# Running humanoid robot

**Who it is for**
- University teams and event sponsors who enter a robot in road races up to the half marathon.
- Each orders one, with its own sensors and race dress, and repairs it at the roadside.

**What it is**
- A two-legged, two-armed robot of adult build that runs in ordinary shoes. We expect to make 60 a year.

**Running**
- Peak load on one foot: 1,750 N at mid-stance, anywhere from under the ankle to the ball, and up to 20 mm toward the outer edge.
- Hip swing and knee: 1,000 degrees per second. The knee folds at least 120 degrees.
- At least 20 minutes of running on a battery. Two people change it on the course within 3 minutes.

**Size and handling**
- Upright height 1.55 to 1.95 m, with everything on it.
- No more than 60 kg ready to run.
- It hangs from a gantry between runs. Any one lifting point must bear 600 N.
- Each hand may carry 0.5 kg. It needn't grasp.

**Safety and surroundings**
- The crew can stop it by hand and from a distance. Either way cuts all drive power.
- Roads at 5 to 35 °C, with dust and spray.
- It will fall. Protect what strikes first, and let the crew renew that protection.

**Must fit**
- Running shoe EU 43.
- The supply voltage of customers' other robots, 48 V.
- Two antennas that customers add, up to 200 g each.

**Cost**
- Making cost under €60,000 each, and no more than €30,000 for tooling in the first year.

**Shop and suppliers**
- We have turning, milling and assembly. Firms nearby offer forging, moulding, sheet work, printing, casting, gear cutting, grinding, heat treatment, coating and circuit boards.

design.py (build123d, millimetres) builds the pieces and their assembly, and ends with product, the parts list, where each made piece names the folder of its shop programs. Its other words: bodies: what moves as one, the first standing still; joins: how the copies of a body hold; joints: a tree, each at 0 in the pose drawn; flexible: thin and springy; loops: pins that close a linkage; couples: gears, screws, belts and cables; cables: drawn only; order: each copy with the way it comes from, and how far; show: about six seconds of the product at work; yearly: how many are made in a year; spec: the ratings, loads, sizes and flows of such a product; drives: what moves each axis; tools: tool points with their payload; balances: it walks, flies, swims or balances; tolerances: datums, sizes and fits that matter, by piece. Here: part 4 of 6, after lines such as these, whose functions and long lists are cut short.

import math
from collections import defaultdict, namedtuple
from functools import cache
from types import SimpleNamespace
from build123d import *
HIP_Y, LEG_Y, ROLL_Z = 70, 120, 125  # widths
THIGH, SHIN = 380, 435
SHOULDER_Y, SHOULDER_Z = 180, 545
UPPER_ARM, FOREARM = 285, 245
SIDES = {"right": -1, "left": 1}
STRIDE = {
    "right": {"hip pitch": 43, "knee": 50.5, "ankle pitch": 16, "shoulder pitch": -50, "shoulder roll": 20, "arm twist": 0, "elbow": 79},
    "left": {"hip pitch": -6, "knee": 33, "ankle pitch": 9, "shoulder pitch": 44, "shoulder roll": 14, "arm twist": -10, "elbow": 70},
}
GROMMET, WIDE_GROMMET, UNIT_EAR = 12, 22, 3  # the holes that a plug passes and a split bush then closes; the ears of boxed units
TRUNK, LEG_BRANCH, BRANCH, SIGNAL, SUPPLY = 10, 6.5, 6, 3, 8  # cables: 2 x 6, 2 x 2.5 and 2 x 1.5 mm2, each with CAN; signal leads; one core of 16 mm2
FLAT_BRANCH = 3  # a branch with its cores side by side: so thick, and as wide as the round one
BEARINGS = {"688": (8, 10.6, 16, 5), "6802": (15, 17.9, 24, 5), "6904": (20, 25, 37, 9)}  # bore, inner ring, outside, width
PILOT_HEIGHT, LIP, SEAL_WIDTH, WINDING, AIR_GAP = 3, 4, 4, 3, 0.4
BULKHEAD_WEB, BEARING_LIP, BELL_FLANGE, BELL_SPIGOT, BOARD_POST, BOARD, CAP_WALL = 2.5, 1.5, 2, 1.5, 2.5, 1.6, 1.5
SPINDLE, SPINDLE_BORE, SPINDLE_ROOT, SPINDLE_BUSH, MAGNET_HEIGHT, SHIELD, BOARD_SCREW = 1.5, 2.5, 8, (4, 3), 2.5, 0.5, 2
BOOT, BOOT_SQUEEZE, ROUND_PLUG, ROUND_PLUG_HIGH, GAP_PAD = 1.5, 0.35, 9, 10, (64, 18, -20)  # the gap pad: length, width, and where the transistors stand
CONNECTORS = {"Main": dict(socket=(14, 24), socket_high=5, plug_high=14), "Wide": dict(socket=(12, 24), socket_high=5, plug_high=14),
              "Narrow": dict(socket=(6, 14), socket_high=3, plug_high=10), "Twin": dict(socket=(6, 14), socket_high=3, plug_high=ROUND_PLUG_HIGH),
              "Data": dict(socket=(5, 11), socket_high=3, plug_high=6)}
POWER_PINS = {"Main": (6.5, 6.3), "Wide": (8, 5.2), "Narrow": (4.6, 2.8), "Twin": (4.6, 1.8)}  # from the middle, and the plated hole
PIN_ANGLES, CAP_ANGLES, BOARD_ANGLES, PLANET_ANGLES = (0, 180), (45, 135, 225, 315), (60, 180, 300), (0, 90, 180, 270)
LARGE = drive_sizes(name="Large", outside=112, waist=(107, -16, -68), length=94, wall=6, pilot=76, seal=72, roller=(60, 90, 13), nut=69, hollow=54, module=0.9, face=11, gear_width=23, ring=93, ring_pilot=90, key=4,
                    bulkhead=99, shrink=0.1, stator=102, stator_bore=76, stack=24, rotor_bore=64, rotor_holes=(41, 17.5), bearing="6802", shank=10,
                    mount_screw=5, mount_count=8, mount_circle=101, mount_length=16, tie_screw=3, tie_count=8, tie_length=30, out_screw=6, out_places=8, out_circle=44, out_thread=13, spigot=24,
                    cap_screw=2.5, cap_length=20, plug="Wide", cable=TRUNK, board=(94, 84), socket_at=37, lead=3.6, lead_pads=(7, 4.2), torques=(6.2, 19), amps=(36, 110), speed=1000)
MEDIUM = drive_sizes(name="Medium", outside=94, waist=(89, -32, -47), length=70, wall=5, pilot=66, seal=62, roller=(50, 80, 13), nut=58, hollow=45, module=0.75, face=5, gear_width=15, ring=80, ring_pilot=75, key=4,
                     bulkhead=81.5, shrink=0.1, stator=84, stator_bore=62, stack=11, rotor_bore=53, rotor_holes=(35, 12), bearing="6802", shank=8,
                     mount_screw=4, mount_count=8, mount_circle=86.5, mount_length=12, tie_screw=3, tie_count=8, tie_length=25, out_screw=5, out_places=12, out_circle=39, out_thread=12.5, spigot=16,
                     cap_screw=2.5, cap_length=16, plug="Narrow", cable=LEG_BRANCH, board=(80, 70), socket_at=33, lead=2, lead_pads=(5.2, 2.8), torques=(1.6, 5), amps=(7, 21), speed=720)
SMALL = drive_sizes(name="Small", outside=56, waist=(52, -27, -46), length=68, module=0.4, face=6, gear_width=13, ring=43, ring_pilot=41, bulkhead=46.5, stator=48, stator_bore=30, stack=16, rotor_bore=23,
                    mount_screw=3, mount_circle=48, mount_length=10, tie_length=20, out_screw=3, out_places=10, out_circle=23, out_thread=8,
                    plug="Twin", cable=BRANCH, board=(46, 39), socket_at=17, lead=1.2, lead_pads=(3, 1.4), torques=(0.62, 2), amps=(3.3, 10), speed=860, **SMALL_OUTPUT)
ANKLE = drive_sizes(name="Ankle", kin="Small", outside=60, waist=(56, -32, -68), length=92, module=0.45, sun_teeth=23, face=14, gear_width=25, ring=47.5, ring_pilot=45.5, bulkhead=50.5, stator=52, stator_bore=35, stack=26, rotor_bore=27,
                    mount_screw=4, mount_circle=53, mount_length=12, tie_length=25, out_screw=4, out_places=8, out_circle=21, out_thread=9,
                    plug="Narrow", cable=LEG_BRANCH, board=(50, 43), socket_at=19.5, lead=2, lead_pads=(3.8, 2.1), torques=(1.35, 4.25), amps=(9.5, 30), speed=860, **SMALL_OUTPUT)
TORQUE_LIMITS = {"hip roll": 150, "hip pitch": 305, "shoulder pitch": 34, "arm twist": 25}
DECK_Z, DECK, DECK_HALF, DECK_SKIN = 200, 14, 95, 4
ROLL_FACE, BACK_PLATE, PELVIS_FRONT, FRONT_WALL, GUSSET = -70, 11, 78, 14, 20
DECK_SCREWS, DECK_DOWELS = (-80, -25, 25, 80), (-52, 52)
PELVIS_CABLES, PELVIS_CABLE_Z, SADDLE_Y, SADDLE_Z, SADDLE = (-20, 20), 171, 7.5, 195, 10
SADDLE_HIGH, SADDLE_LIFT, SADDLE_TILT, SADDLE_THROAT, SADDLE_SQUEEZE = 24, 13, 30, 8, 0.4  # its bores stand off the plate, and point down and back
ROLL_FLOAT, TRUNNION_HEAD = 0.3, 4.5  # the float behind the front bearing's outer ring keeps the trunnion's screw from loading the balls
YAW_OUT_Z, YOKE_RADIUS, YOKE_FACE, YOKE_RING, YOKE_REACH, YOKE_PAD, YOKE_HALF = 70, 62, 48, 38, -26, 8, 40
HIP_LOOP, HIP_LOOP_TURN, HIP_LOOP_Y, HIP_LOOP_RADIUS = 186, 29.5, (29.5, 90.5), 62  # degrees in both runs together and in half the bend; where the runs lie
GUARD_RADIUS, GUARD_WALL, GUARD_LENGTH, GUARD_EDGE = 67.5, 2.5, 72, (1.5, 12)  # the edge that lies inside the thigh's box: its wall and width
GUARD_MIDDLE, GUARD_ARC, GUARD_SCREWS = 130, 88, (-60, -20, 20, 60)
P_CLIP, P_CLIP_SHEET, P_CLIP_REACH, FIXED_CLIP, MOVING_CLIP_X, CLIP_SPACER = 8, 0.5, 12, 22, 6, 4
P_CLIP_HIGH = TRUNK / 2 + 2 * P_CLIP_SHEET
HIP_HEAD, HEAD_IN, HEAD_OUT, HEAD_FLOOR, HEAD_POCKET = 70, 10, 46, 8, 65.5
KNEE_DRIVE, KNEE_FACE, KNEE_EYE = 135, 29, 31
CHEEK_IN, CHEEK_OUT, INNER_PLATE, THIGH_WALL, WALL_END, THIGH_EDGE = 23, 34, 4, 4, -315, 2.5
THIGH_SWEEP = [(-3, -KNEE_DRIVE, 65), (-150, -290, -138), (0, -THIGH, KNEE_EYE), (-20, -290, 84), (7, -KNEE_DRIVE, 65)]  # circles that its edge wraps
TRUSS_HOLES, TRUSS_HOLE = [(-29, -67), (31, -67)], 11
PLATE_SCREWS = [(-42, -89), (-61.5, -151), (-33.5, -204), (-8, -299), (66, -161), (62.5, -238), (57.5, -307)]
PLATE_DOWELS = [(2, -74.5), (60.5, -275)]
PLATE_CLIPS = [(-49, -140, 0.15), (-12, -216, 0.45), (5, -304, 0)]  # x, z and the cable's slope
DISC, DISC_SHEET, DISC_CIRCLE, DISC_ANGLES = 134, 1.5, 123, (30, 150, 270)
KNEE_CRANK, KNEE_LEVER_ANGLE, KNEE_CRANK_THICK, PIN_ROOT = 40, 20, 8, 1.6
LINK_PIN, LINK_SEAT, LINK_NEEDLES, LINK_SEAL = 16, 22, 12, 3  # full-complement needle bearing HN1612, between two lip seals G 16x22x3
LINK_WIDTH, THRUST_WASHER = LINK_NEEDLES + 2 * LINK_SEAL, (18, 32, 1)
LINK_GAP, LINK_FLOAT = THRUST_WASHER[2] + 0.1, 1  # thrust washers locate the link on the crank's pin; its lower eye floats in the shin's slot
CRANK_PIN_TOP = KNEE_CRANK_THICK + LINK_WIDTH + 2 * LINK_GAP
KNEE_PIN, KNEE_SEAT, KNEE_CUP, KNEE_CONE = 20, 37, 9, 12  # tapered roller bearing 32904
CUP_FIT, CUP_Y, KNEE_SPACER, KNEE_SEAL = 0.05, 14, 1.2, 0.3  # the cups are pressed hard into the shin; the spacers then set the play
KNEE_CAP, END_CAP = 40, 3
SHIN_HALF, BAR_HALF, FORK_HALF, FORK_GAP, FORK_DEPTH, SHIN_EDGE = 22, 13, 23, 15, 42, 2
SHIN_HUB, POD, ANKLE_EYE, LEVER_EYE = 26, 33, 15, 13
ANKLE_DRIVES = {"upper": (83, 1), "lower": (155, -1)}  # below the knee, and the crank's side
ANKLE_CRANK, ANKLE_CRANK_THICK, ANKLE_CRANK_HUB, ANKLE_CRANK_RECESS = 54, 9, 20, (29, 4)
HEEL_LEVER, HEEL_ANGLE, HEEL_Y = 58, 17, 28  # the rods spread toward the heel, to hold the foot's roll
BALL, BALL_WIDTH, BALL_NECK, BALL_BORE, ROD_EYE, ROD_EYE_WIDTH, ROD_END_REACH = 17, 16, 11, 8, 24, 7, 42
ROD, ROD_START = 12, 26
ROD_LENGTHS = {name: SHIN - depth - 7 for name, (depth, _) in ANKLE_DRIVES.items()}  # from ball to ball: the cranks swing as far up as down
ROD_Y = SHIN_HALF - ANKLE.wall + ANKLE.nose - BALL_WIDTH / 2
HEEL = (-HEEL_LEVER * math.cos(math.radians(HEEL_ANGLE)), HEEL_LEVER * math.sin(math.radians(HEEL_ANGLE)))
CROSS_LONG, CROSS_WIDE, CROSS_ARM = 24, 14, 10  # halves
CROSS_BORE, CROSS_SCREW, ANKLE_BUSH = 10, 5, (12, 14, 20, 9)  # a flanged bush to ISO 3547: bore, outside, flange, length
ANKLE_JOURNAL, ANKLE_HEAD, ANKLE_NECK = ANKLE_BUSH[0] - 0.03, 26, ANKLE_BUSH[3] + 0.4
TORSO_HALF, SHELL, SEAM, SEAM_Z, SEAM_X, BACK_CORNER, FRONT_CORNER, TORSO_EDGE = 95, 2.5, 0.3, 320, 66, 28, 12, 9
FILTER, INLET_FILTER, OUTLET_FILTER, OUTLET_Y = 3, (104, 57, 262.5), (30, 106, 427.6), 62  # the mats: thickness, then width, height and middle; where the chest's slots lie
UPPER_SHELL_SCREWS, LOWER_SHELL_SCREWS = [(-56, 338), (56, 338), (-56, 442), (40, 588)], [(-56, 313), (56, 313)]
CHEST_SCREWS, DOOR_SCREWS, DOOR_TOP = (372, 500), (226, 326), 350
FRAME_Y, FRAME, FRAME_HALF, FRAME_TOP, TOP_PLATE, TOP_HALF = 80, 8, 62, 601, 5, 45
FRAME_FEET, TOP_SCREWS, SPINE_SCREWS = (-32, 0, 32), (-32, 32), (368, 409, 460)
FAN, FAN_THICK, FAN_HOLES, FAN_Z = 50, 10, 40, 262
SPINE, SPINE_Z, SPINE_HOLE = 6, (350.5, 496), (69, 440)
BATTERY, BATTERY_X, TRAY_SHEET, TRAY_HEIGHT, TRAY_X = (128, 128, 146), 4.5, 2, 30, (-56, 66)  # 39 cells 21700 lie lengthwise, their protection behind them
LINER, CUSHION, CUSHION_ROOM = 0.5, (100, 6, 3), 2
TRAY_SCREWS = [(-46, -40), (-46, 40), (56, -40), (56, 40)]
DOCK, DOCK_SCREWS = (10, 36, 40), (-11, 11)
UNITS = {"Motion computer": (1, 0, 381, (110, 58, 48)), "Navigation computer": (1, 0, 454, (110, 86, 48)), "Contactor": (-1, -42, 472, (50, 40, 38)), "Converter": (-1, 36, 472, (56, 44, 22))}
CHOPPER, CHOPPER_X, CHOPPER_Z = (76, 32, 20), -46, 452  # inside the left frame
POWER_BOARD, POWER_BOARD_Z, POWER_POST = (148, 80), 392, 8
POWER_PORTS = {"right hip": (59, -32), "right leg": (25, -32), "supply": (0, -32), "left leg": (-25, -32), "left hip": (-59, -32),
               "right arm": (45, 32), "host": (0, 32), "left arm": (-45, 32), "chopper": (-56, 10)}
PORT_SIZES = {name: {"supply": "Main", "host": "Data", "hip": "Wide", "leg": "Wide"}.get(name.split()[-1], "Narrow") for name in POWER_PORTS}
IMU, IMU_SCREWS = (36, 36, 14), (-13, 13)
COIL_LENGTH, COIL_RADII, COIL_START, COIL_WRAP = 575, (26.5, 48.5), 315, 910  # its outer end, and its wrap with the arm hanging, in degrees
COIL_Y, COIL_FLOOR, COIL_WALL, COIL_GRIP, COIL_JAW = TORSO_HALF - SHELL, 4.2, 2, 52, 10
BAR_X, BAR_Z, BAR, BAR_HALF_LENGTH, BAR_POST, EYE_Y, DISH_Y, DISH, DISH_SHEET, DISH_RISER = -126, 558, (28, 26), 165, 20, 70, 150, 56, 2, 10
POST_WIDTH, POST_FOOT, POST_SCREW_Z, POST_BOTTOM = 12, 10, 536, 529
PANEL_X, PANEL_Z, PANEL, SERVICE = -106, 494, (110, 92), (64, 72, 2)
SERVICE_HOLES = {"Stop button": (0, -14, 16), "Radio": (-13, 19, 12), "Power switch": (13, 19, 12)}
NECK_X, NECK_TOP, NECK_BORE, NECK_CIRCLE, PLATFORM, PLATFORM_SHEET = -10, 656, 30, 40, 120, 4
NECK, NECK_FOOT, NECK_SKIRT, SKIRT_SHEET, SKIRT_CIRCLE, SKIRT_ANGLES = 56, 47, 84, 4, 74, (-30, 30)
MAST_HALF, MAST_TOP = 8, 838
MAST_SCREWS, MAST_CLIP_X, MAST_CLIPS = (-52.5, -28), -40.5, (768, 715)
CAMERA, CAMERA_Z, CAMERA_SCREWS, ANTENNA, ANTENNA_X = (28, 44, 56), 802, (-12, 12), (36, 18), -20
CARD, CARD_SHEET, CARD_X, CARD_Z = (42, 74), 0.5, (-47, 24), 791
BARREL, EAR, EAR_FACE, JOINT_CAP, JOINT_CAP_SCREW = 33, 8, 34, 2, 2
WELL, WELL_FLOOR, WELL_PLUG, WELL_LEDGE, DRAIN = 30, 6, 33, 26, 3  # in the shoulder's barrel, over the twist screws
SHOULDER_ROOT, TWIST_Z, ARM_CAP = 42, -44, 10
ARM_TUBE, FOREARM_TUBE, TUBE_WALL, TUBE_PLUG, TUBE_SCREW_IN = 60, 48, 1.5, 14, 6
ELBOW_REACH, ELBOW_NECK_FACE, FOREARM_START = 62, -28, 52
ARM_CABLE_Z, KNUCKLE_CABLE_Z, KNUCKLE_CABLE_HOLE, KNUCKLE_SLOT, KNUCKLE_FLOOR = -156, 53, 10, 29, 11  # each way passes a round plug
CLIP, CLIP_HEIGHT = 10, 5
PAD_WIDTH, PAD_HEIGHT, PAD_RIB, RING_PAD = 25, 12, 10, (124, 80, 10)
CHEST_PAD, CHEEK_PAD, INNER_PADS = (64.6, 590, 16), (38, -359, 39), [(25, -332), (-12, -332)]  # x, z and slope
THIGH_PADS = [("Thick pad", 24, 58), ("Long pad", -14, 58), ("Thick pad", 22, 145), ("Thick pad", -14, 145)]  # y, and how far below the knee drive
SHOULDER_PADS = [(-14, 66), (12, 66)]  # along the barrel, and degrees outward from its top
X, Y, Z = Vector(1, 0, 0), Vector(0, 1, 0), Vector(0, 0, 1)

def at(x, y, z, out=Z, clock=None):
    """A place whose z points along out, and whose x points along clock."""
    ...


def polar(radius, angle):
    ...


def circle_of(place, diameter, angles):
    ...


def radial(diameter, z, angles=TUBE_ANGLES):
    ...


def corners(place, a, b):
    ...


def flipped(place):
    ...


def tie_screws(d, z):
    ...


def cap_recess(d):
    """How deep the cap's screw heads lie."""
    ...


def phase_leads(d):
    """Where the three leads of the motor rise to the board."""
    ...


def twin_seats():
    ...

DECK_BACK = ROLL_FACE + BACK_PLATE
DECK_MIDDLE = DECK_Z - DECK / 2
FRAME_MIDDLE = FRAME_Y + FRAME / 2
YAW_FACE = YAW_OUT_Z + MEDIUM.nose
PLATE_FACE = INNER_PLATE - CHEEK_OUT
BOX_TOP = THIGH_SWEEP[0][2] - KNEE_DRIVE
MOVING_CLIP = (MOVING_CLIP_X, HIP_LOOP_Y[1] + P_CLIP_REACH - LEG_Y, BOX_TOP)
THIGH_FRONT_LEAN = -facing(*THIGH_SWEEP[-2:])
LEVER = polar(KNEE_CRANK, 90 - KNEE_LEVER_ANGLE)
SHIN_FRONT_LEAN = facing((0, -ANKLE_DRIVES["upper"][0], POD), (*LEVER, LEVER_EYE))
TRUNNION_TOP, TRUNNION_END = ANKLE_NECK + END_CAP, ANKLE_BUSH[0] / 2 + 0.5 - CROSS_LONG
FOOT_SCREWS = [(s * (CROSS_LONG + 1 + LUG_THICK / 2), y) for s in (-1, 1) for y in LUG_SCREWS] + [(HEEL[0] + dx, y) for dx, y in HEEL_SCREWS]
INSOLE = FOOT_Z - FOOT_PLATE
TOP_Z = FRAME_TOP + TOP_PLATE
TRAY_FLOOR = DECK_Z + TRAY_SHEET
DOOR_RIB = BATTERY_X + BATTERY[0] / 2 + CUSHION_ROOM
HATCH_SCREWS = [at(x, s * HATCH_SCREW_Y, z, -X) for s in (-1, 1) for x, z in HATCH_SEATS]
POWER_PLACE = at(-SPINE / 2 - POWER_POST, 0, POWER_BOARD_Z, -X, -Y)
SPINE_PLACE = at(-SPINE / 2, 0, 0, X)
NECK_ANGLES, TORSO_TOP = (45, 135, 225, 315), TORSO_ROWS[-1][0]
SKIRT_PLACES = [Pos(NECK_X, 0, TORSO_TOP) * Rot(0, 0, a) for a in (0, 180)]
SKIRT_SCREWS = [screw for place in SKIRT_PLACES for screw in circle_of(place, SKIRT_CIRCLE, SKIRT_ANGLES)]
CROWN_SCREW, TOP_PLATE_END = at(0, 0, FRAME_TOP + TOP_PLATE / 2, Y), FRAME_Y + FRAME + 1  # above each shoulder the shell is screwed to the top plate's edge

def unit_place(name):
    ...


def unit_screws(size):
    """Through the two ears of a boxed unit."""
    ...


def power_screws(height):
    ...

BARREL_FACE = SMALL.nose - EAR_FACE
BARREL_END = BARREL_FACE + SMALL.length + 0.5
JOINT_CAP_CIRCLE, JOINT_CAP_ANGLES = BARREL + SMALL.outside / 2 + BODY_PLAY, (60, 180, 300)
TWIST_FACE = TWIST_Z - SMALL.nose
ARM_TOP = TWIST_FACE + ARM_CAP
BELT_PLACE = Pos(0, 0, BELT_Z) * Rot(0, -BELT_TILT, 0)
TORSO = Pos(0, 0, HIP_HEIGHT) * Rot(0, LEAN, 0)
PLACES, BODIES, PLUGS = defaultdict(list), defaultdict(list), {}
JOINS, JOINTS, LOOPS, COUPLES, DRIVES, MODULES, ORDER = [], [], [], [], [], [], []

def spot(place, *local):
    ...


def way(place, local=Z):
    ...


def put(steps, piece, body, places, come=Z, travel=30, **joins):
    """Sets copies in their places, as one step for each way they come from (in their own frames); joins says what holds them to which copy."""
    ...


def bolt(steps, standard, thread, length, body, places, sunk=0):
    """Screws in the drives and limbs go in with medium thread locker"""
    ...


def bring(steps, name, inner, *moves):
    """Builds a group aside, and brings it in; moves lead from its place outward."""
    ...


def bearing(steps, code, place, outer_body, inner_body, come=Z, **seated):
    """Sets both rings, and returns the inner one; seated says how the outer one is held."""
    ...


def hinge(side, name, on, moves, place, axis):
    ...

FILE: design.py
def module(d, joint, place, case, output, clocked=None, drives=None, gain=1, shared=None):
    """One drive with its mounting face at place, and its output's dowels along the x of clocked; returns the steps that build it."""
    steps, size, name = [], d.name, joint["name"]
    spinning, back, tail = name + " rotor", d.length + 30, place * Pos(0, 0, d.z_shaft_end)
    box = put(steps, size + " housing", case, place)
    gears, motor, wall, bell, core, card = [], [], [], [], [], []
    put(gears, size + " ring gear", case, place)
    cage = put(gears, size + " carrier", output, at(*place.position, way(place), way(clocked or place, X)), None)
    put(gears, d.kin + " output bearing outer", case, place, Z, 40)
    put(gears, d.kin + " output bearing inner", output, place, None, press=cage)
    put(gears, d.kin + " ring nut", output, place * Pos(0, 0, -LIP), glue=cage)
    rod = put(gears, size + " spindle", output, place, -Z, back, glue=cage)
    bring(steps, name + " gears", gears, way(place, -Z * back))
    put(steps, d.kin + " seal", case, place, Z, 30, press=box)
    shell = put(motor, size + " motor shell", case, place)
    front = bearing(wall, d.bearing, place * Pos(0, 0, d.z_stack), case, spinning, -Z, glue=put(wall, size + " bulkhead", case, place, press=shell))
    bring(motor, name + " bulkhead", wall, way(place, -Z * back))
    coils = put(motor, size + " stator", case, place, -Z, back, glue=shell)
    shaft = put(core, size + " rotor shaft", spinning, place)
    magnets = put(core, size + " rotor", spinning, place, Z, 40, glue=shaft)
    put(core, "Spindle bush", spinning, tail, -Z, 10, press=shaft)
    bring(motor, spinning, core, way(place, -Z * back))
    put(bell, (MEDIUM if d is ANKLE else d).name + " lead sleeve", case, [place * Pos(*lead, d.z_bell) for lead in phase_leads(d)], -Z, 10, press=put(bell, size + " end bell", case, place))
    put(bell, "Preload spring " + d.bearing, case, tail)
    rear = bearing(bell, d.bearing, tail, case, spinning)
    JOINS.extend([race, shaft, "press"] for race in (front, rear))
    bring(motor, name + " bell", bell, way(place, -Z * 30))
    pinion = put(motor, size + " sun", spinning, place, Z, 50, press=shaft)
    bring(steps, name + " motor", motor, way(place, -Z * back))
    bolt(steps, "ISO4762", d.tie_screw, d.tie_length, case, [place * head for head in tie_screws(d, -d.tie_sunk)], d.tie_sunk)
    put(steps, "Small rotor magnet" if d.kin == "Small" else "Rotor magnet", spinning, tail, -Z, glue=shaft)
    put(steps, "Output magnet", output, tail, -Z, glue=rod)
    top = place * at(0, 0, d.z_board - BOARD, -Z)
    if d is LARGE:
        put(steps, "Gap pad", case, top * Pos(0, GAP_PAD[2], -BOARD - BOARD_POST), glue=latest("Large end bell"))
    laminate = put(card, size + " driver board", case, top * Pos(0, 0, -BOARD))
    port = put(card, d.plug + " socket", case, top * Pos(d.socket_at, 0), solder=laminate)
    bring(steps, name + " driver", card, way(top, Z * 20))
    bolt(steps, "ISO4762", BOARD_SCREW, 6, case, circle_of(top, d.board[1], BOARD_ANGLES))
    put(steps, size + " cap", case, place, -Z)  # housing, shell, bell and cap go together with liquid gasket
    bolt(steps, "ISO4762", d.cap_screw, d.cap_length, case, circle_of(place * at(0, 0, cap_recess(d) - d.length, -Z), d.cap_circle, CAP_ANGLES))
    PLUGS[name] = (d, case, top * Pos(d.socket_at, 0), port)
    MODULES.append((d, case, place))
    sense = round(Vector(joint["axis"]).dot(Vector(way(place)))) * (1 if joint["moves"] == output else -1)
    JOINTS.append({"name": spinning, "type": "hinge", "on": case, "moves": spinning, "at": spot(place, 0, 0, d.z_stack), "axis": way(place)})
    COUPLES.append({"follows": spinning, "drive": name, "ratio": sense * d.ratio, "between": [pinion, cage], "unit": True})
    peak = TORQUE_LIMITS.get(name.partition(" ")[2], round(d.peak * gain))
    DRIVES.append({"joint": drives or name, "by": [coils, magnets], "rated": round(d.rated * gain, 1), "peak": peak, "speed": d.speed, "brake": False, **({"with": shared} if shared else {})})
    return steps


def mount(steps, d, joint, place, case, output, moves=None, **more):
    """Builds a module, slides it on to its pilot, bolts it there and plugs it in."""
    bring(steps, joint["name"] + " drive", module(d, joint, place, case, output, **more), *(moves or [way(place, -Z * 120)]))
    bolt(steps, "ISO4762", d.mount_screw, d.mount_length, case, circle_of(place * Pos(0, 0, d.wall), d.mount_circle, d.mount_angles))
    _, _, seat, port = PLUGS[joint["name"]]
    if d is SMALL:
        for piece, y in zip(("Round plug", "End plug" if "elbow" in joint["name"] else "Round plug"), twin_seats()):
            put(steps, piece, case, seat * Pos(0, y, d.cap_depth), travel=15, press=port)  # it latches
    else:
        put(steps, d.name + " drive plug", case, seat, travel=15, press=port)  # it latches


def bolt_output(steps, d, place, body, grip, length):
    bolt(steps, "ISO4762", d.out_screw, length, body, circle_of(place * Pos(0, 0, d.nose + grip), d.out_circle, d.out_angles))


def stick(steps, piece, body, place, on):
    """A flat pad whose sticky face is centred on place, its length along x."""
    put(steps, piece, body, place * at(0, PAD_WIDTH / 2, 0, -Y), Y, 30, glue=on)


def leg_frames(side):
    s, pose = SIDES[side], STRIDE[side]
    thigh = TORSO * Pos(0, s * LEG_Y, 0) * Rot(0, -pose["hip pitch"], 0)
    shin = thigh * Pos(0, 0, -THIGH) * Rot(0, pose["knee"], 0)
    return TORSO * Pos(0, s * HIP_Y, 0), thigh, shin, shin * Pos(0, 0, -SHIN) * Rot(0, -pose["ankle pitch"], 0)


def arm_frames(side):
    s, pose = SIDES[side], STRIDE[side]
    shoulder = TORSO * Pos(0, s * SHOULDER_Y, SHOULDER_Z) * Rot(0, -pose["shoulder pitch"], 0)
    drum = shoulder * Rot(s * pose["shoulder roll"], 0, 0)
    upper = drum * Rot(0, 0, s * pose["arm twist"])
    return shoulder, drum, upper, upper * Pos(0, 0, -UPPER_ARM) * Rot(0, -pose["elbow"], 0)


def fit_frame(steps):
    """Pelvis, torso frame and what they carry inside."""
    body, t = "torso", TORSO
    put(steps, "Pelvis", body, t)
    imu = t * at(0, 0, DECK_Z - DECK, -Z)
    put(steps, "Inertial unit", body, imu, travel=100)
    bolt(steps, "ISO4762", 3, 20, body, [imu * Pos(x, 0, IMU[2]) for x in IMU_SCREWS])
    tray = put(steps, "Battery tray", body, t * Pos(0, 0, DECK_Z))
    bolt(steps, "ISO10642", 3, 8, body, [t * Pos(x, y, TRAY_FLOOR) for x, y in TRAY_SCREWS])
    put(steps, "Tray liner", body, t * Pos(0, 0, TRAY_FLOOR), glue=tray)
    frame, card, head = [], [], []
    spine = put(frame, "Spine", body, t * SPINE_PLACE)
    put(frame, "Grommet", body, [t * SPINE_PLACE * Pos(s * SPINE_HOLE[0], SPINE_HOLE[1], SPINE) for s in (-1, 1)], press=spine)
    put(frame, "Battery cushion", body, t * at(0, 0, SPINE_Z[0], -Z, Y), glue=spine)
    for name in UNITS:
        put(frame, name, body, t * unit_place(name))
        bolt(frame, "ISO7380", 3, 8, body, [t * unit_place(name) * ear * Pos(0, 0, UNIT_EAR) for ear in unit_screws(UNITS[name][3])])
    put(frame, "Board spacer", body, [t * p for p in power_screws(-POWER_POST)])
    board = put(card, "Power board", body, t * POWER_PLACE)
    for name, (x, y) in POWER_PORTS.items():
        port = t * POWER_PLACE * Pos(x, y, BOARD) * Rot(0, 0, math.copysign(90, y))
        put(card, PORT_SIZES[name] + " plug", body, port, press=put(card, PORT_SIZES[name] + " socket", body, port, solder=board))  # it latches
    bring(frame, "power board", card, way(t, -X * 60))
    bolt(frame, "ISO4762", 3, 14, body, [t * p for p in power_screws(BOARD)])
    for side, s in SIDES.items():
        turn = t * Rot(0, 0, 90 - 90 * s) * Pos(0, FRAME_Y, 0)
        wall, fan = [], turn * at(0, 0, FAN_Z, -Y)
        put(wall, "Side frame", body, turn)
        put(wall, "Fan", body, fan)
        bolt(wall, "ISO4762", 3, 16, body, corners(fan * Pos(0, 0, FAN_THICK), FAN_HOLES, FAN_HOLES))
        if side == "left":
            chopper = turn * at(CHOPPER_X, 0, CHOPPER_Z, -Y, Z)
            put(wall, "Brake chopper", body, chopper)
            bolt(wall, "ISO7380", 3, 8, body, [chopper * ear * Pos(0, 0, UNIT_EAR) for ear in unit_screws(CHOPPER)])
        joint = hinge(side, "shoulder pitch", body, side + " shoulder", arm_frames(side)[0], -Y)
        joint["at"] = spot(turn, 0, 0, SHOULDER_Z)
        mount(wall, MEDIUM, joint, turn * at(0, 0, SHOULDER_Z, Y, X * -s), body, side + " shoulder", clocked=shoulder_place(side))
        bring(frame, side + " side frame", wall, way(turn, Y * 100))
        bolt(frame, "ISO10642", 3, 16, body, [turn * at(0, FRAME, z, Y) for z in SPINE_SCREWS])
    deck, camera = t * Pos(NECK_X, 0, NECK_TOP), t * at(NECK_X, 0, CAMERA_Z, X)
    mast = put(head, "Mast", body, t)
    platform = put(head, "Platform", body, deck, -Z)
    put(head, "Grommet", body, deck * Pos(6, 0, PLATFORM_SHEET), press=platform)
    bolt(head, "ISO10642", 4, 12, body, [t * at(x, 0, NECK_TOP, -Z) for x in MAST_SCREWS])
    put(head, "Neck", body, t * Pos(NECK_X, 0), -Z)
    bolt(head, "ISO10642", 4, 12, body, circle_of(deck * Pos(0, 0, PLATFORM_SHEET), NECK_CIRCLE, NECK_ANGLES))
    eye = put(head, "Camera", body, camera, travel=80)
    bolt(head, "ISO4762", 3, 12, body, [camera * Pos(0, y, 5) for y in CAMERA_SCREWS])
    put(head, "Satellite antenna", body, t * Pos(ANTENNA_X, 0, MAST_TOP))
    put(head, "Race card", body, t * at(CARD_X[0], -MAST_HALF, CARD_Z, -Y), travel=70, glue=mast)
    put(head, "Race card", body, t * at(CARD_X[1], -CAMERA[1] / 2, CARD_Z, -Y), travel=70, glue=eye)
    put(head, "Cable clip", body, [t * at(MAST_CLIP_X, MAST_HALF, z, Y, Z) for z in MAST_CLIPS], glue=mast)
    put(head, "Top plate", body, t * Pos(0, 0, FRAME_TOP), -Z)
    bolt(head, "ISO4762", 4, 12, body, circle_of(t * at(NECK_X, 0, FRAME_TOP, -Z), NECK_CIRCLE, NECK_ANGLES))
    bring(frame, "mast", head, way(t, Z * 30))
    bolt(frame, "ISO10642", 4, 12, body, [t * Pos(x, s * FRAME_MIDDLE, TOP_Z) for x in TOP_SCREWS for s in (-1, 1)])
    bring(steps, "frame", frame, way(t, Z * 50))
    bolt(steps, "ISO4762", 5, 20, body, [t * at(x, s * FRAME_MIDDLE, DECK_Z - DECK + 6, -Z) for x in FRAME_FEET for s in (-1, 1)])


def fit_hips(steps):
    t, hips = TORSO, []
    put(steps, "Dowel 5x16", "torso", [t * at(DECK_BACK + 8, y, DECK_MIDDLE, -X) for y in DECK_DOWELS], press="Pelvis-1")
    put(hips, "Long grommet", "torso", [t * at(DECK_BACK, y, PELVIS_CABLE_Z, X) for y in PELVIS_CABLES], press=put(hips, "Pelvis back", "torso", t))
    for side, s in SIDES.items():
        hip, cradle, yoke = leg_frames(side)[0], side + " cradle", side + " yoke"
        roll, yaw = hip * at(ROLL_FACE, 0, ROLL_Z, X, Z), hip * at(0, 0, YAW_FACE, -Z, -X)
        mount(hips, LARGE, hinge(side, "hip roll", "torso", cradle, roll, Z * s), roll * Rot(0, 0, 45 * s), "torso", cradle, clocked=roll)
        put(hips, "Ring pad", "torso", roll * at(0, 0, -LARGE.length, -Z), glue=latest("Large cap"))
        stick(hips, "Small pad", "torso", roll * at(0, 0, -LARGE.length, -Z), latest("Large cap"))
        put(hips, "Roll cradle", cradle, hip, X)
        bolt_output(hips, LARGE, roll, cradle, 6, 16)
        mount(hips, MEDIUM, hinge(side, "hip yaw", cradle, yoke, yaw, -Z * s), yaw * Rot(0, 0, -135 * s), cradle, yoke, clocked=yaw)
    bring(steps, "hips", hips, way(t, -X * 160))
    bolt(steps, "ISO4762", 6, 20, "torso", [t * at(ROLL_FACE, y, DECK_MIDDLE, -X) for y in DECK_SCREWS])
    saddle = t * at(ROLL_FACE, 0, SADDLE_Z, -X, Z)
    put(steps, "Cable saddle", "torso", saddle)
    bolt(steps, "ISO4762", 3, 30, "torso", saddle * Pos(0, 0, SADDLE_HIGH))
    dock = t * Pos(ROLL_FACE + BACK_PLATE / 2, 0, DECK_Z)
    put(steps, "Battery dock", "torso", dock, -X)
    bolt(steps, "ISO4762", 4, 12, "torso", [dock * Pos(0, y, 5) for y in DOCK_SCREWS], DOCK[2])
    for side, s in SIDES.items():
        (hip, thigh, _, _), cradle, yoke = leg_frames(side), side + " cradle", side + " yoke"
        front, axle = hip * at(PELVIS_FRONT + ROLL_FLOAT, 0, ROLL_Z, X), []
        # The trunnion is pressed in on the bench, over a sleeve under the inner ring. The outer ring then slides into the pelvis
        # with medium retaining compound, which sets after the screw is tight
        race = bearing(axle, "6904", front * Pos(0, 0, -BEARINGS["6904"][3]), "torso", cradle, glue="Pelvis-1")
        put(axle, "Roll trunnion", cradle, front, press=race)
        bring(steps, side + " roll trunnion", axle, way(front, Z * 30))
        bolt(steps, "ISO10642", 6, 35, cradle, front * Pos(0, 0, TRUNNION_HEAD))
        put(steps, "Hip yoke", yoke, hip * Rot(0, 0, 90 - 90 * s), -Z)
        bolt_output(steps, MEDIUM, hip * at(0, 0, YAW_FACE, -Z), yoke, YOKE_PAD, 20)
    for side, s in SIDES.items():
        hip, thigh, _, _ = leg_frames(side)
        pitch = hip * at(0, s * YOKE_FACE, 0, Y * s, -X)
        joint = hinge(side, "hip pitch", side + " yoke", side + " thigh", pitch, -Z * s)
        mount(steps, LARGE, joint, pitch, side + " yoke", side + " thigh", [way(hip, Y * (-38 * s)), way(hip, -Z * 140)], clocked=thigh)


def fit_guard(steps, side):
    """The clip of the loop's fixed end and the tray, on the pitch drive's cap."""
    s, hip, yoke = SIDES[side], leg_frames(side)[0], side + " yoke"
    cap = lambda angle: hip * Rot(0, -angle, 0) * at(0, s * (YOKE_FACE - LARGE.length), 0, Y * -s, -X)
    head, guard, tray = cap(FIXED_CLIP) * Pos(LARGE.cap_circle / 2, 0, 2 * P_CLIP_SHEET), cap(GUARD_MIDDLE), []
    put(steps, "Trunk clip", yoke, flipped(head), X)
    bolt(steps, "ISO4762", LARGE.cap_screw, 8, yoke, head)
    put(tray, "Cable guard", yoke, guard)
    bring(steps, side + " cable guard", tray, way(guard, Z * 20), way(guard, X * 90))
    bolt(steps, "ISO4762", LARGE.cap_screw, 8, yoke, circle_of(guard * Pos(0, 0, GUARD_WALL), LARGE.cap_circle, GUARD_SCREWS))


def latest(piece):
    return f"{piece}-{len(PLACES[piece])}"


def fit_foot(side):
    """Foot plate, lugs, heel post and cross."""
    steps, foot, body, cross = [], leg_frames(side)[3], side + " foot", side + " cross"
    put(steps, "Foot plate", body, foot)
    under, ends = [foot * at(x, y, INSOLE, -Z) for x, y in FOOT_SCREWS], [foot * at(k * CROSS_LONG, 0, 0, X * k) for k in (1, -1)]
    for end, a in zip(ends, (0, 180)):
        put(steps, "Ankle bush", body, end, -Z, 12, press=put(steps, "Ankle lug", body, foot * Rot(0, 0, a)))
    bolt(steps, "ISO10642", 5, 16, body, under[:4])
    block = put(steps, "Ankle cross", cross, foot * Rot(0, 0, 90 - 90 * SIDES[side]))
    for piece, end in zip(("Ankle trunnion", "Tapped trunnion"), ends):
        put(steps, piece, cross, end, travel=35, press=block)
    put(steps, "Heel post", body, foot, travel=50)
    bolt(steps, "ISO10642", 5, 16, body, under[4:])
    put(steps, "Heel filler", body, foot, travel=60, glue=latest("Foot plate"))
    return steps


def crank_angle(drive, pitch):
    """How far an ankle crank stands above the level when the toes are raised by pitch."""
    back, up = polar(HEEL_LEVER, HEEL_ANGLE - pitch)
    up -= SHIN - ANKLE_DRIVES[drive][0]
    reach, rod = math.hypot(back, up), math.sqrt(ROD_LENGTHS[drive] ** 2 - (HEEL_Y - ROD_Y) ** 2)
    return math.degrees(math.atan2(up, back) + math.acos((reach ** 2 + ANKLE_CRANK ** 2 - rod ** 2) / (2 * reach * ANKLE_CRANK)))

def fit_shin(side):
    s, steps, (_, _, shin, foot) = SIDES[side], [], leg_frames(side)
    body, cross = side + " shin", side + " cross"
    bone = put(steps, side.capitalize() + " shin", body, shin)
    hinge(side, "ankle pitch", body, cross, foot, -Y)
    hinge(side, "ankle roll", cross, side + " foot", foot, X * s)
    cheeks = [foot * at(0, k * CROSS_WIDE, 0, Y * k) for k in (-1, 1)]
    put(steps, "Ankle bush", body, cheeks, -Z, 12, press=bone)
    bring(steps, side + " foot", fit_foot(side), way(shin, -Z * 70))
    put(steps, "Ankle pin", cross, foot * at(0, 0, 0, Y * s), travel=60)
    bolt(steps, "ISO10642", CROSS_SCREW, 50, cross, foot * at(CROSS_LONG + TRUNNION_TOP, 0, 0, X))
    put(steps, "Ankle pin cap", cross, cap := foot * at(0, -s * (CROSS_WIDE + ANKLE_NECK), 0, Y * -s))
    bolt(steps, "ISO10642", 5, 10, cross, cap * Pos(0, 0, END_CAP))
    put(steps, "Toe filler", side + " foot", foot, travel=20, glue=latest("Foot plate"))
    axes = [side + " ankle pitch", side + " ankle roll"]
    for (name, (depth, outward)), rod, gain in zip(reversed(ANKLE_DRIVES.items()), ("Short rod", "Long rod"), (2 * HEEL_LEVER / ANKLE_CRANK, 2 * HEEL_Y / ANKLE_CRANK)):
        k, crank, strut = s * outward, f"{side} {name} crank", f"{side} {name} rod"
        face = shin * at(0, k * (SHIN_HALF - ANKLE.wall), -depth, Y * k, Z)
        arm = shin * Pos(0, 0, -depth) * Rot(0, crank_angle(name, STRIDE[side]["ankle pitch"]), 0)
        hub = arm * at(0, k * (ROD_Y + BALL_WIDTH / 2), 0, Y * k, -X)
        mount(steps, ANKLE, hinge(side, name + " crank", body, crank, face, Z), face, body, crank, clocked=hub, drives=axes[0], gain=gain, shared=axes[1])
        axes.reverse()
        stick(steps, "Short pad", body, face * at(-6, 0, -ANKLE.length, -Z) * Rot(0, 0, 120), latest("Ankle cap"))
        put(steps, "Ankle crank", crank, hub)
        bolt_output(steps, ANKLE, hub * Pos(0, 0, -ANKLE.nose), crank, ANKLE_CRANK_THICK - ANKLE_CRANK_RECESS[1], 12)
        pin, heel = arm * Pos(-ANKLE_CRANK, k * ROD_Y, 0), foot * Pos(HEEL[0], k * HEEL_Y, HEEL[1])
        along = pin.position - heel.position
        upper = at(*pin.position, along, Vector(way(shin, Y)).cross(along))
        lower, parts = upper * Pos(0, 0, -ROD_LENGTHS[name]) * Rot(0, 180, 0), []
        put(parts, rod, strut, upper * Pos(0, 0, -ROD_START))
        for end, ball, holder in ((upper, pin, crank), (lower, heel, side + " foot")):
            put(parts, "Jam nut", strut, end * Pos(0, 0, -ROD_START) * Rot(0, 0, 30))
            put(parts, "Rod end", strut, end)
            put(parts, "Rod ball", holder, ball * at(0, 0, 0, Y), None)
        bring(steps, strut, parts, way(shin, -X * 50))
        bolt(steps, "ISO7380", 8, 25, crank, pin * at(0, k * -BALL_WIDTH / 2, 0, Y * -k))
        JOINTS.append({"name": strut, "type": "ball", "on": crank, "moves": strut, "at": spot(upper), "axis": way(upper)})
        LOOPS.append({"between": [strut, side + " foot"], "type": "ball", "at": spot(lower), "axis": way(lower, Y)})
    put(steps, "Heel shaft", side + " foot", foot * at(HEEL[0], 0, HEEL[1], Y), travel=70)
    bolt(steps, "ISO7380", 5, 8, side + " foot", [foot * at(HEEL[0], k * (HEEL_Y + BALL_WIDTH / 2), HEEL[1], Y * k) for k in (-1, 1)])
    for y, z in ((0, 28), (s * 9, 79)):
        stick(steps, "Thick pad", body, shin * Pos(0, 0, -ANKLE_DRIVES["upper"][0]) * Rot(0, -SHIN_FRONT_LEAN, 0) * at(POD, y, z, X, Z), bone)
    return steps


def fit_leg(steps, side):
    s, leg, (_, thigh, shin, foot) = SIDES[side], [], leg_frames(side)
    body, crank, link, lower = (f"{side} {name}" for name in ("thigh", "knee crank", "knee link", "shin"))
    out = lambda x, y, z, k=1, clock=X: at(x, s * y, z, Y * (s * k), clock)
    truss = put(leg, side.capitalize() + " thigh", body, thigh)
    put(leg, "Leg sleeve", body, thigh * out(TRUSS_HOLES[0][0], HEAD_IN, TRUSS_HOLES[0][1]), travel=50, press=truss)
    face = thigh * out(0, KNEE_FACE, -KNEE_DRIVE, -1, Z - X)
    hub = thigh * Pos(0, 0, -KNEE_DRIVE) * Rot(0, STRIDE[side]["knee"] + KNEE_LEVER_ANGLE, 0) * out(0, KNEE_FACE - LARGE.nose, 0, -1, Z)
    hinge(side, "knee", body, lower, shin, Y)
    mount(leg, LARGE, hinge(side, "knee crank", body, crank, face, Z), face, body, crank, clocked=hub, drives=side + " knee")
    put(leg, "Ring pad", body, face * at(0, 0, -LARGE.length, -Z), glue=latest("Large cap"))
    put(leg, "Knee crank", crank, hub, travel=60)
    bolt(leg, "ISO10642", LARGE.out_screw, 20, crank, circle_of(hub * Pos(0, 0, KNEE_CRANK_THICK), LARGE.out_circle, LARGE.out_angles))
    pin = hub * Pos(KNEE_CRANK, 0, CRANK_PIN_TOP)
    eye, rod, calf = Location((pin * Pos(0, 0, -LINK_GAP - LINK_WIDTH / 2)).position, thigh.orientation), [], fit_shin(side)
    eyes = [eye * out(0, 0, z) for z in (0, KNEE_DRIVE - THIGH)]
    put(rod, "Link bearing", link, eyes, press=put(rod, "Knee link", link, eye))
    put(rod, "Link seal", link, [place * at(0, 0, k * LINK_NEEDLES / 2, Z * k) for k in (1, -1) for place in eyes], press=latest("Knee link"))
    bring(calf, link, rod, way(thigh, Z * 60))
    put(calf, "Lever pin", lower, shin * out(LEVER[0], 0, LEVER[1]), -Z, 60, press=side.capitalize() + " shin-1")
    bolt(calf, "ISO10642", 5, 16, lower, shin * out(LEVER[0], SHIN_HALF, LEVER[1]))
    for k in (1, -1):
        bearing(calf, "32904", shin * out(0, k * CUP_Y, 0, k), lower, body, press=side.capitalize() + " shin-1")
    outer_cone, inner_cone = (thigh * out(0, k * (CUP_Y + KNEE_CONE), -THIGH, k) for k in (1, -1))
    put(leg, "Knee pin", body, thigh * out(0, 0, -THIGH), travel=90)
    put(leg, "Knee spacer", body, outer_cone * Pos(0, 0, KNEE_SEAL), -Z, 70)
    put(leg, "Knee seal", body, outer_cone, -Z, 70)
    put(leg, "Thrust washer", crank, hub * Pos(KNEE_CRANK, 0, KNEE_CRANK_THICK))
    bring(leg, lower, calf, way(thigh, Y * (s * -130)))
    put(leg, "Thrust washer", crank, pin * Pos(0, 0, -THRUST_WASHER[2]))
    put(leg, "Link cap", crank, pin)
    bolt(leg, "ISO10642", 5, 10, crank, pin * Pos(0, 0, END_CAP))
    hinge(side, "knee link", crank, link, eye, Y)
    LOOPS.append({"between": [link, lower], "at": spot(eye, 0, 0, KNEE_DRIVE - THIGH), "axis": way(eye, Y)})
    put(leg, "Knee seal", body, inner_cone)
    put(leg, "Knee spacer", body, inner_cone * Pos(0, 0, KNEE_SEAL))
    put(leg, "Dowel 4x10", body, [thigh * out(x, PLATE_FACE + 6, z, -1) for x, z in PLATE_DOWELS], press=truss)
    plate = put(cover := [], side.capitalize() + " inner plate", body, thigh)
    put(cover, "Wide cable clip", body, [thigh * out(x, PLATE_FACE, z, 1, (slope, 0, -1)) for x, z, slope in PLATE_CLIPS], glue=plate)
    bring(leg, side + " inner plate", cover, way(thigh, Y * (s * -40)))
    bolt(leg, "ISO7380", 4, 12, body, [thigh * out(x, -CHEEK_OUT, z, -1) for x, z in PLATE_SCREWS])
    put(leg, "Knee cap", body, [thigh * out(0, k * CHEEK_OUT, -THIGH, k) for k in (1, -1)])
    bolt(leg, "ISO10642", 6, 16, body, [thigh * out(0, k * (CHEEK_OUT + END_CAP), -THIGH, k) for k in (1, -1)])
    x, z, radius = THIGH_SWEEP[-1]
    brow = thigh * Pos(x, 0, z) * Rot(0, THIGH_FRONT_LEAN, 0)
    for piece, y, drop in THIGH_PADS:
        stick(leg, piece, body, brow * at(radius, s * y, -drop, X, Z), truss)
    x, z, slope = CHEEK_PAD
    stick(leg, "Short pad", body, thigh * Pos(x, 0, z) * Rot(0, slope, 0) * out(0, CHEEK_OUT, 0), truss)
    for x, z in INNER_PADS:
        stick(leg, "Short pad", body, thigh * out(x, -CHEEK_OUT, z, -1, Z), plate)
    x, y, z = MOVING_CLIP
    post = thigh * at(x, s * y, z, Z, Y * -s)
    put(leg, "Clip spacer", body, post)
    put(leg, "Trunk clip", body, post * Pos(0, 0, CLIP_SPACER))
    bolt(leg, "ISO4762", LARGE.cap_screw, 12, body, post * Pos(0, 0, CLIP_SPACER + 2 * P_CLIP_SHEET))
    bring(steps, side + " leg", leg, way(thigh, Y * (s * 7.5)), way(thigh, -Z * 15), way(thigh, Y * (s * 120)))
    bolt_output(steps, LARGE, thigh * out(0, HEAD_IN - LARGE.nose, 0), body, HEAD_FLOOR, 18)
    fit_guard(steps, side)
    lid = thigh * out(0, HEAD_OUT, 0, 1, X * -s)
    put(steps, "Hip disc", body, lid)
    bolt(steps, "ISO7380", 3, 8, body, circle_of(lid * Pos(0, 0, DISC_SHEET), DISC_CIRCLE, DISC_ANGLES))
    put(steps, "Shoe sole", side + " foot", foot, -Z, 90)  # pulled over plate and fillers, and laced
    put(steps, "Shoe upper", side + " foot", foot, None)


def fit_shells(steps):
    body, t = "torso", TORSO
    panel, plate = [], t * at(PANEL_X + SERVICE[2], 0, PANEL_Z, -X, -Y)
    bezel = put(panel, "Back bezel", body, t, -X, glue=put(panel, "Back hatch", body, t))
    put(panel, "Service panel", body, plate, glue=bezel)
    for name, (x, y, d) in SERVICE_HOLES.items():
        put(panel, name, body, plate * Pos(x, y, SERVICE[2]), travel=50)
        put(panel, f"Panel nut M{d}", body, plate * at(x, y, 0, -Z), travel=50)
    for side, s in SIDES.items():
        put(steps, "Coil tray", body, t * at(0, s * (FRAME_Y + MEDIUM.wall), SHOULDER_Z, Y * s, X * -s))
        for name, screws in (("lower", LOWER_SHELL_SCREWS), ("upper", UPPER_SHELL_SCREWS)):
            shell = put(skin := [], f"{side.capitalize()} {name} shell", body, t)
            if name == "lower":
                put(skin, "Inlet filter", body, t * at(0, s * (TORSO_HALF - SHELL), INLET_FILTER[2], Y * -s), glue=shell)
            bring(steps, f"{side} {name} shell", skin, way(t, Y * (s * 120)))
            bolt(steps, "ISO7380", 3, 12, body, [t * at(x, s * (TORSO_HALF - 2), z, Y * s) for x, z in screws])
        put(steps, "Shoulder collar", body, t * at(0, s * TORSO_HALF, SHOULDER_Z, Y * s), glue=shell)
        bolt(steps, "ISO4762", 2.5, 8, body, t * Rot(0, 0, 90 - 90 * s) * CROWN_SCREW * Pos(0, 0, TORSO_HALF - 3))
        put(steps, "Threaded insert", body, [t * seat for seat in HATCH_SCREWS if seat.position.Y * s > 0], press=shell)  # set hot
    put(steps, "Cable hood", body, t, -X, glue="Left lower shell-1")  # and to the right one
    put(steps, "Neck skirt", body, [t * place for place in SKIRT_PLACES], X)
    put(steps, "Tapping screw", body, [t * screw * Pos(0, 0, SKIRT_SHEET) for screw in SKIRT_SCREWS], travel=15)
    bring(steps, "hatch", panel, way(t, -X * 50))
    bolt(steps, "ISO7380", 3, 8, body, [t * seat * Pos(0, 0, 2) for seat in HATCH_SCREWS])
    front, door = lambda heights: [t * at(FRAME_HALF + 5, s * FRAME_MIDDLE, z, X) for z in heights for s in (-1, 1)], []
    chest = put(skin := [], "Chest panel", body, t)
    put(skin, "Outlet filter", body, [t * Pos(0, s * OUTLET_Y) for s in (-1, 1)], -X, glue=chest)
    bring(steps, "chest", skin, way(t, X * 30))
    bolt(steps, "ISO4762", 3, 10, body, front(CHEST_SCREWS))
    put(steps, "Battery", body, t * Pos(BATTERY_X, 0, TRAY_FLOOR + LINER), X, 160)
    put(door, "Battery cushion", body, [t * at(DOOR_RIB, 0, z, -X) for z in DOOR_SCREWS], glue=put(door, "Battery door", body, t))
    bring(steps, "door", door, way(t, X * 30))
    bolt(steps, "ISO4762", 3, 10, body, front(DOOR_SCREWS))
    x, z, slope = CHEST_PAD
    for y in (-68, -42, 42, 68):
        stick(steps, "Thick pad", body, t * Pos(x, y, z) * Rot(0, 90 - slope, 0), "Chest panel-1")
    bar = t * Pos(BAR_X, 0, BAR_Z)
    tops = [bar * Pos(0, s * DISH_Y, BAR[1] / 2) for s in (-1, 1)]
    put(steps, "Bar post", body, [t * Pos(0, s * FRAME_MIDDLE) for s in (-1, 1)], -X, 60)
    bolt(steps, "ISO4762", 5, 20, body, [t * at(-FRAME_HALF - POST_FOOT, s * FRAME_MIDDLE, POST_SCREW_Z, -X) for s in (-1, 1)])
    put(steps, "Rear bar", body, bar, -X)
    bolt(steps, "ISO4762", 5, 70, body, [bar * at(18 - BAR[0] / 2, s * FRAME_MIDDLE, 0, -X) for s in (-1, 1)])
    put(steps, "Eye bolt", body, [bar * Pos(0, s * EYE_Y, BAR[1] / 2) for s in (-1, 1)])
    put(steps, "Antenna riser", body, tops)
    put(steps, "Antenna plate", body, [top * Pos(0, 0, DISH_RISER) for top in tops])
    bolt(steps, "ISO7380", 4, 20, body, [top * Pos(0, 0, DISH_RISER + DISH_SHEET) for top in tops])


def shoulder_place(side):
    return arm_frames(side)[0] * at(0, 0, 0, Y * -SIDES[side])


def fit_joint_cap(steps, body, place):
    put(steps, "Joint cap", body, place)
    bolt(steps, "ISO4762", JOINT_CAP_SCREW, 6, body, circle_of(place * Pos(0, 0, JOINT_CAP), JOINT_CAP_CIRCLE, JOINT_CAP_ANGLES))


def fit_arm(steps, side):
    s, (shoulder, drum, upper, fore) = SIDES[side], arm_frames(side)
    root, top, arm, forearm = (f"{side} {name}" for name in ("shoulder", "shoulder barrel", "upper arm", "forearm"))
    put(steps, "Arm sleeve", root, shoulder_place(side) * at(SHOULDER_ROOT - 2, 0, KNUCKLE_CABLE_Z, X), press=put(steps, "Shoulder knuckle", root, shoulder_place(side), -Z))
    bolt_output(steps, MEDIUM, shoulder * at(0, s * (FRAME_Y - SHOULDER_Y), 0, Y * s), root, KNUCKLE_FLOOR, 20)
    limb, twist, lower = [], [], []
    face, tube = upper * Pos(0, 0, TWIST_FACE) * Rot(0, 0, 90 * s), upper * Rot(0, 0, -90 * s)
    shell = put(limb, "Shoulder barrel", top, drum)
    roll = hinge(side, "shoulder roll", root, top, drum * Pos(BARREL_FACE, 0, 0), X * s)
    put(twist, "Arm cap", arm, face)
    mount(twist, SMALL, hinge(side, "arm twist", top, arm, face, Z * s), face, arm, top, clocked=drum)
    bring(limb, side + " twist", twist, way(drum, -Z * 30))
    bolt_output(limb, SMALL, drum * Pos(0, 0, TWIST_FACE), top, WELL_FLOOR, 12)
    put(limb, "Barrel plug", top, drum, glue=shell)
    mount(limb, SMALL, roll, drum * at(BARREL_FACE, 0, 0, -X, -Z), top, root, clocked=shoulder_place(side) * at(0, 0, 0, -X))
    fit_joint_cap(limb, top, drum * at(BARREL_END, 0, 0, X, -Z))
    stick(limb, "Short pad", top, drum * at(BARREL_END + JOINT_CAP, 0, 8, X, Z), latest("Joint cap"))
    for x, angle in SHOULDER_PADS:
        put(limb, "Curved pad", top, drum * Rot(-s * angle, 0, 0) * at(x, 0, 0, X, Z), X, glue=shell)
    bone = put(limb, "Upper arm tube", arm, tube * Pos(0, 0, ARM_TOP), -Z, 90)
    put(limb, "Grommet", arm, tube * at(ARM_TUBE / 2, 0, ARM_CABLE_Z, X), press=bone)
    bolt(limb, "ISO7380", 3, 8, arm, [tube * p for p in radial(ARM_TUBE, ARM_TOP - TUBE_SCREW_IN)])
    fork, elbow = upper * Pos(0, 0, -UPPER_ARM) * Rot(0, 0, 90 * s), fore * Rot(0, 0, 90 * s)
    put(limb, "Arm sleeve", arm, fork * at(ARM_TUBE / 2 + 1, 0, KNUCKLE_CABLE_Z, X), press=put(limb, "Elbow knuckle", arm, fork, -Z))
    bolt(limb, "ISO7380", 3, 8, arm, [fork * p for p in radial(ARM_TUBE, ELBOW_REACH + TUBE_SCREW_IN)])
    put(lower, "Elbow barrel", forearm, elbow)
    face = elbow * at(BARREL_FACE, 0, 0, -X, Z)
    mount(lower, SMALL, hinge(side, "elbow", arm, forearm, face, Z * s), face, forearm, arm, clocked=fork * at(0, 0, 0, -X))
    fit_joint_cap(lower, forearm, elbow * at(BARREL_END, 0, 0, X, Z))
    stick(lower, "Short pad", forearm, elbow * at(BARREL_END + JOINT_CAP, 0, -2, X), latest("Joint cap"))
    put(lower, "Forearm tube", forearm, fore * Pos(0, 0, -FOREARM_START), -Z)
    put(lower, side.capitalize() + " hand", forearm, fore * Pos(0, 0, -FOREARM), -Z)
    bolt(lower, "ISO7380", 3, 8, forearm, [fore * p for p in radial(FOREARM_TUBE, -FOREARM_START - TUBE_SCREW_IN)])
    put(lower, "Tapping screw", forearm, [fore * p for p in radial(FOREARM_TUBE, TUBE_SCREW_IN - FOREARM)])
    bring(limb, forearm, lower, way(elbow, X * 90))
    bolt_output(limb, SMALL, fork * at(BARREL_FACE, 0, 0, -X), arm, EAR - 2, 12)
    bring(steps, side + " arm", limb, way(drum, X * 12), way(shoulder, Y * (s * 120)))
    bolt_output(steps, SMALL, shoulder_place(side) * at(BARREL_FACE, 0, 0, -X), root, EAR - 2, 12)


SCREW_NAMES = {"ISO4762": "Cap screw", "ISO7380": "Button screw", "ISO10642": "Countersunk screw"}
fit_frame(ORDER)
fit_hips(ORDER)
fit_shells(ORDER)
for limb_side in SIDES:
    fit_leg(ORDER, limb_side)
put(ORDER, "Balloon belt", "torso", TORSO * BELT_PLACE, -X, 260, glue="Right upper shell-1")  # taped
put(ORDER, "Swim ring", "torso", TORSO, X, 200, glue="Chest panel-1")  # taped
for limb_side in SIDES:
    fit_arm(ORDER, limb_side)

# Each loom is made and tested with its plugs on: every way passes a plug, and a slit grommet closes it afterwards.
CABLES, ARM_JACKET = [], "#e4e5e6 plastic"


def via(body, place, *points, side=1):
    """Points of a cable on one link; three more numbers give its heading there."""
    return [[body, spot(place, x, side * y, z), heading and way(place, (heading[0], side * heading[1], heading[2]))] for x, y, z, *heading in points]


def plugged(joint, seat, along=False):
    """One of a drive's two cables: it leaves an angled plug round the rim or along the housing, and a round plug straight back."""
    d, body, place, _ = PLUGS[joint]
    x, half = d.cable_circle - d.socket_at, d.socket[1] / 2
    if d is SMALL:
        return via(body, place, (0, twin_seats()[seat > 0], d.cap_depth + ROUND_PLUG_HIGH, 0, 0, 1))
    return via(body, place, (x, seat * half / 2, 0, 0, 0, -1) if along else (x, seat * (half + BOOT), d.cap_depth / 2, 0, seat, 0))


def port(name, seat=0):
    (_, socket_high, plug_high), (x, y) = CONNECTORS[PORT_SIZES[name]].values(), POWER_PORTS[name]
    return via("torso", TORSO * POWER_PLACE, (x + POWER_PINS["Main"][0] * seat, y, BOARD + socket_high + plug_high, 0, 0, 1))


def cable(d, *runs, finish="black rubber"):
    """Both ends give the heading in which the cable leaves them."""
    points = [point for run in runs for point in run]
    points[-1][2] = [-v for v in points[-1][2]]
    for before, point, after in zip(points, points[1:], points[2:]):
        a, b = Vector(point[1]) - Vector(before[1]), Vector(after[1]) - Vector(point[1])
        point[2] = point[2] or [round(v, 3) for v in (a / a.length ** 2 + b / b.length ** 2).normalized()]
    CABLES.append({"d": d, "finish": finish, "through": points})


def wire_leg(side):
    s, (hip, thigh, shin, _) = SIDES[side], leg_frames(side)
    torso = lambda *points, body="torso": via(body, TORSO, *points, side=s)
    upper = lambda *points: via(side + " thigh", thigh, *points, side=s)
    lower = lambda *points: via(side + " shin", shin, *points, side=s)
    end = lambda joint, seat, *how: plugged(f"{side} {joint}", seat * s, *how)
    cable(TRUNK, port(side + " hip"), torso((-49, 58, 359), (-89, 48, 316), (-76, 38, 210), (-86, 31, 178)), end("hip roll", -1, True))
    way_in = [(x, PELVIS_CABLES[-1], PELVIS_CABLE_Z - 1.5, 1, 0, 0) for x in (ROLL_FACE, DECK_BACK)]
    cable(LEG_BRANCH, end("hip roll", 1, True), torso(*way_in), torso((-10, 10, 143), body=side + " cradle"), end("hip yaw", -1))
    # The leg's trunk bows between its saddle and its plug for roll and yaw. Beyond the plug a loop, clipped to the drive and to the thigh, rolls in the guard and takes up the hip's whole swing.
    down, back = polar(SADDLE / 2, SADDLE_TILT)
    held = [(ROLL_FACE - TRUNK / 2, SADDLE_Y, DECK_Z + z, 0, 0, -1) for z in (DOCK[2], DOCK[2] / 2)]
    held += [(ROLL_FACE - SADDLE_LIFT - k * back, SADDLE_Y, SADDLE_Z - k * down, -back, 0, -down) for k in (-1, 1)]
    cable(TRUNK, port(side + " leg"), torso((-49, 25, 359), (-89, 22, 321), *held, (-118, SADDLE_Y, 157, -1, 0, -1), (-140, 9, 109, 0, 1, -8)), torso((-98, 25, 61, 13, 2, -7), body=side + " yoke"), end("hip pitch", -1))
    (x, z), (first, second), clip_z = TRUSS_HOLES[0], HIP_LOOP_Y, BOX_TOP + CLIP_SPACER + P_CLIP_HIGH
    bend = (HIP_LOOP + math.degrees(math.atan2(-clip_z, -MOVING_CLIP_X)) + STRIDE[side]["hip pitch"]) / 2
    under = lambda a, y, along, sideways=0, r=HIP_LOOP_RADIUS: (-polar(r, a)[0], y, -polar(r, a)[1], polar(along, a)[1], sideways, -polar(along, a)[0])
    loop = [under(FIXED_CLIP, first, 1, r=LARGE.cap_circle / 2 + P_CLIP_REACH), *[under(a, first, 1) for a in (50, 90)]]
    for ahead, aside in (polar(1, a) for a in range(-90, 91, 30)):
        loop.append(under(bend + ahead * HIP_LOOP_TURN, (first + second + aside * (second - first)) / 2, -aside, ahead))
    way_out = upper((MOVING_CLIP_X, second - LEG_Y, clip_z, -1, 0, 0), (-13, -24, -60.5, -5, 3.2, -0.5), (-24.5, -12, -63, -1, 1.75, -0.4), (x, HEAD_IN, z, 0, 1, 0), (x, HEAD_OUT, z, 0, 1, 0))
    cable(TRUNK, end("hip pitch", 1), torso(*loop, body=side + " yoke"), way_out, end("knee crank", 1, True))
    *clips, last = upper(*[(x, PLATE_FACE + CLIP_HEIGHT, z, slope, 0, -1) for x, z, slope in PLATE_CLIPS])
    cable(LEG_BRANCH, end("knee crank", -1, True), upper((-55, 48, -80), (-58, 2, -79), (-61, -21, -101)), clips, upper((4, -24, -266)), [last], upper((-14, -25, -332), (-44, -35, -346)),
          lower((-49, -58, -30)), end("upper crank", 1))
    cable(LEG_BRANCH, end("upper crank", -1), lower((38, -60, -68), (44, -12, -106), (40, 46, -118)), end("lower crank", 1))


def wire_arm(side):
    s, (shoulder, drum, upper, fore) = SIDES[side], arm_frames(side)
    torso = lambda *points: via("torso", TORSO, *points, side=s)
    top = lambda *points: via(side + " shoulder barrel", drum, *points, side=s)
    arm = lambda *points: via(side + " upper arm", upper, *points, side=s)
    end = lambda joint, seat, *how: plugged(f"{side} {joint}", seat * s, *how)
    root = lambda *points: via(side + " shoulder", shoulder, *points, side=s)
    cable(BRANCH, port(side + " arm"), torso((-55, 30, 446), (-49, 10, 497)), end("shoulder pitch", 1))
    # The coil is as long on both sides: its turns lie outward when it unwinds, and inward when it winds up. Its inner end passes through the knuckle's slot.
    wrap, (inner, outer) = COIL_WRAP + STRIDE[side]["shoulder pitch"], COIL_RADII
    belly = 6 * (COIL_LENGTH / math.radians(wrap) - (inner + outer) / 2)
    coil = [polar(outer + (inner - outer) * t + belly * t * (1 - t), COIL_START + wrap * t) for t in (k / 24 for k in range(24))]
    coil = [(x, COIL_Y, SHOULDER_Z + z) for x, z in coil]
    low, (u, w) = COIL_Y - BRANCH / 2 - 0.3, polar(outer + 0.5, COIL_START - 18)
    jaws = [(x, low, SHOULDER_Z - COIL_GRIP, 1, 0, 0) for x in (-COIL_JAW / 2, COIL_JAW / 2)] + [(u, low + 1, SHOULDER_Z + w)]
    way_out = [(x, -KNUCKLE_CABLE_Z, 0, 1, 0, 0) for x in (BARREL - 1, SHOULDER_ROOT)]
    cable(FLAT_BRANCH, end("shoulder pitch", -1, True), torso((-51, 48, 525), (-63, 44, 469), (-36, 44, 438), (-26, 62, 436), (-26, 87, 466), *jaws, *coil[:12]), via(side + " shoulder", TORSO, *coil[12:], side=s),
          root((-26, -87.5, 14), (-29, -81, -4), (-16, -63, -18), (0, -53, -14), *way_out, (76, -28, -8)), end("shoulder roll", -1), finish=ARM_JACKET)
    cable(BRANCH, end("shoulder roll", 1), top((79, -6, -40), (71, -16, -58), (42, -27, -69)), arm((-17, -46, -91), (-11, -60, -139), (0, -ARM_TUBE / 2, ARM_CABLE_Z, 0, 1, 0), (3, 3, -153)), end("arm twist", 1), finish=ARM_JACKET)
    way_out = [(0, y, KNUCKLE_CABLE_Z - UPPER_ARM, 0, 1, 0) for y in (ARM_TUBE / 4, ARM_TUBE / 2)]
    cable(BRANCH, end("arm twist", -1), arm((-4, 7, -168), (0, -7, -193), (1, -4, -222), *way_out, (-6, 74, -249)), end("elbow", -s), finish=ARM_JACKET)
    fan = torso((-23, 28, 414), (-49, 76, 341), (-20, FRAME_Y - FAN_THICK / 2, FAN_Z + FAN / 2, 0, 0, 1))
    cable(SIGNAL, via("torso", TORSO, (-25, 16 + 4 * s, 454, -1, 0, 0), (-38, 12 + 16 * s, 436)), fan)
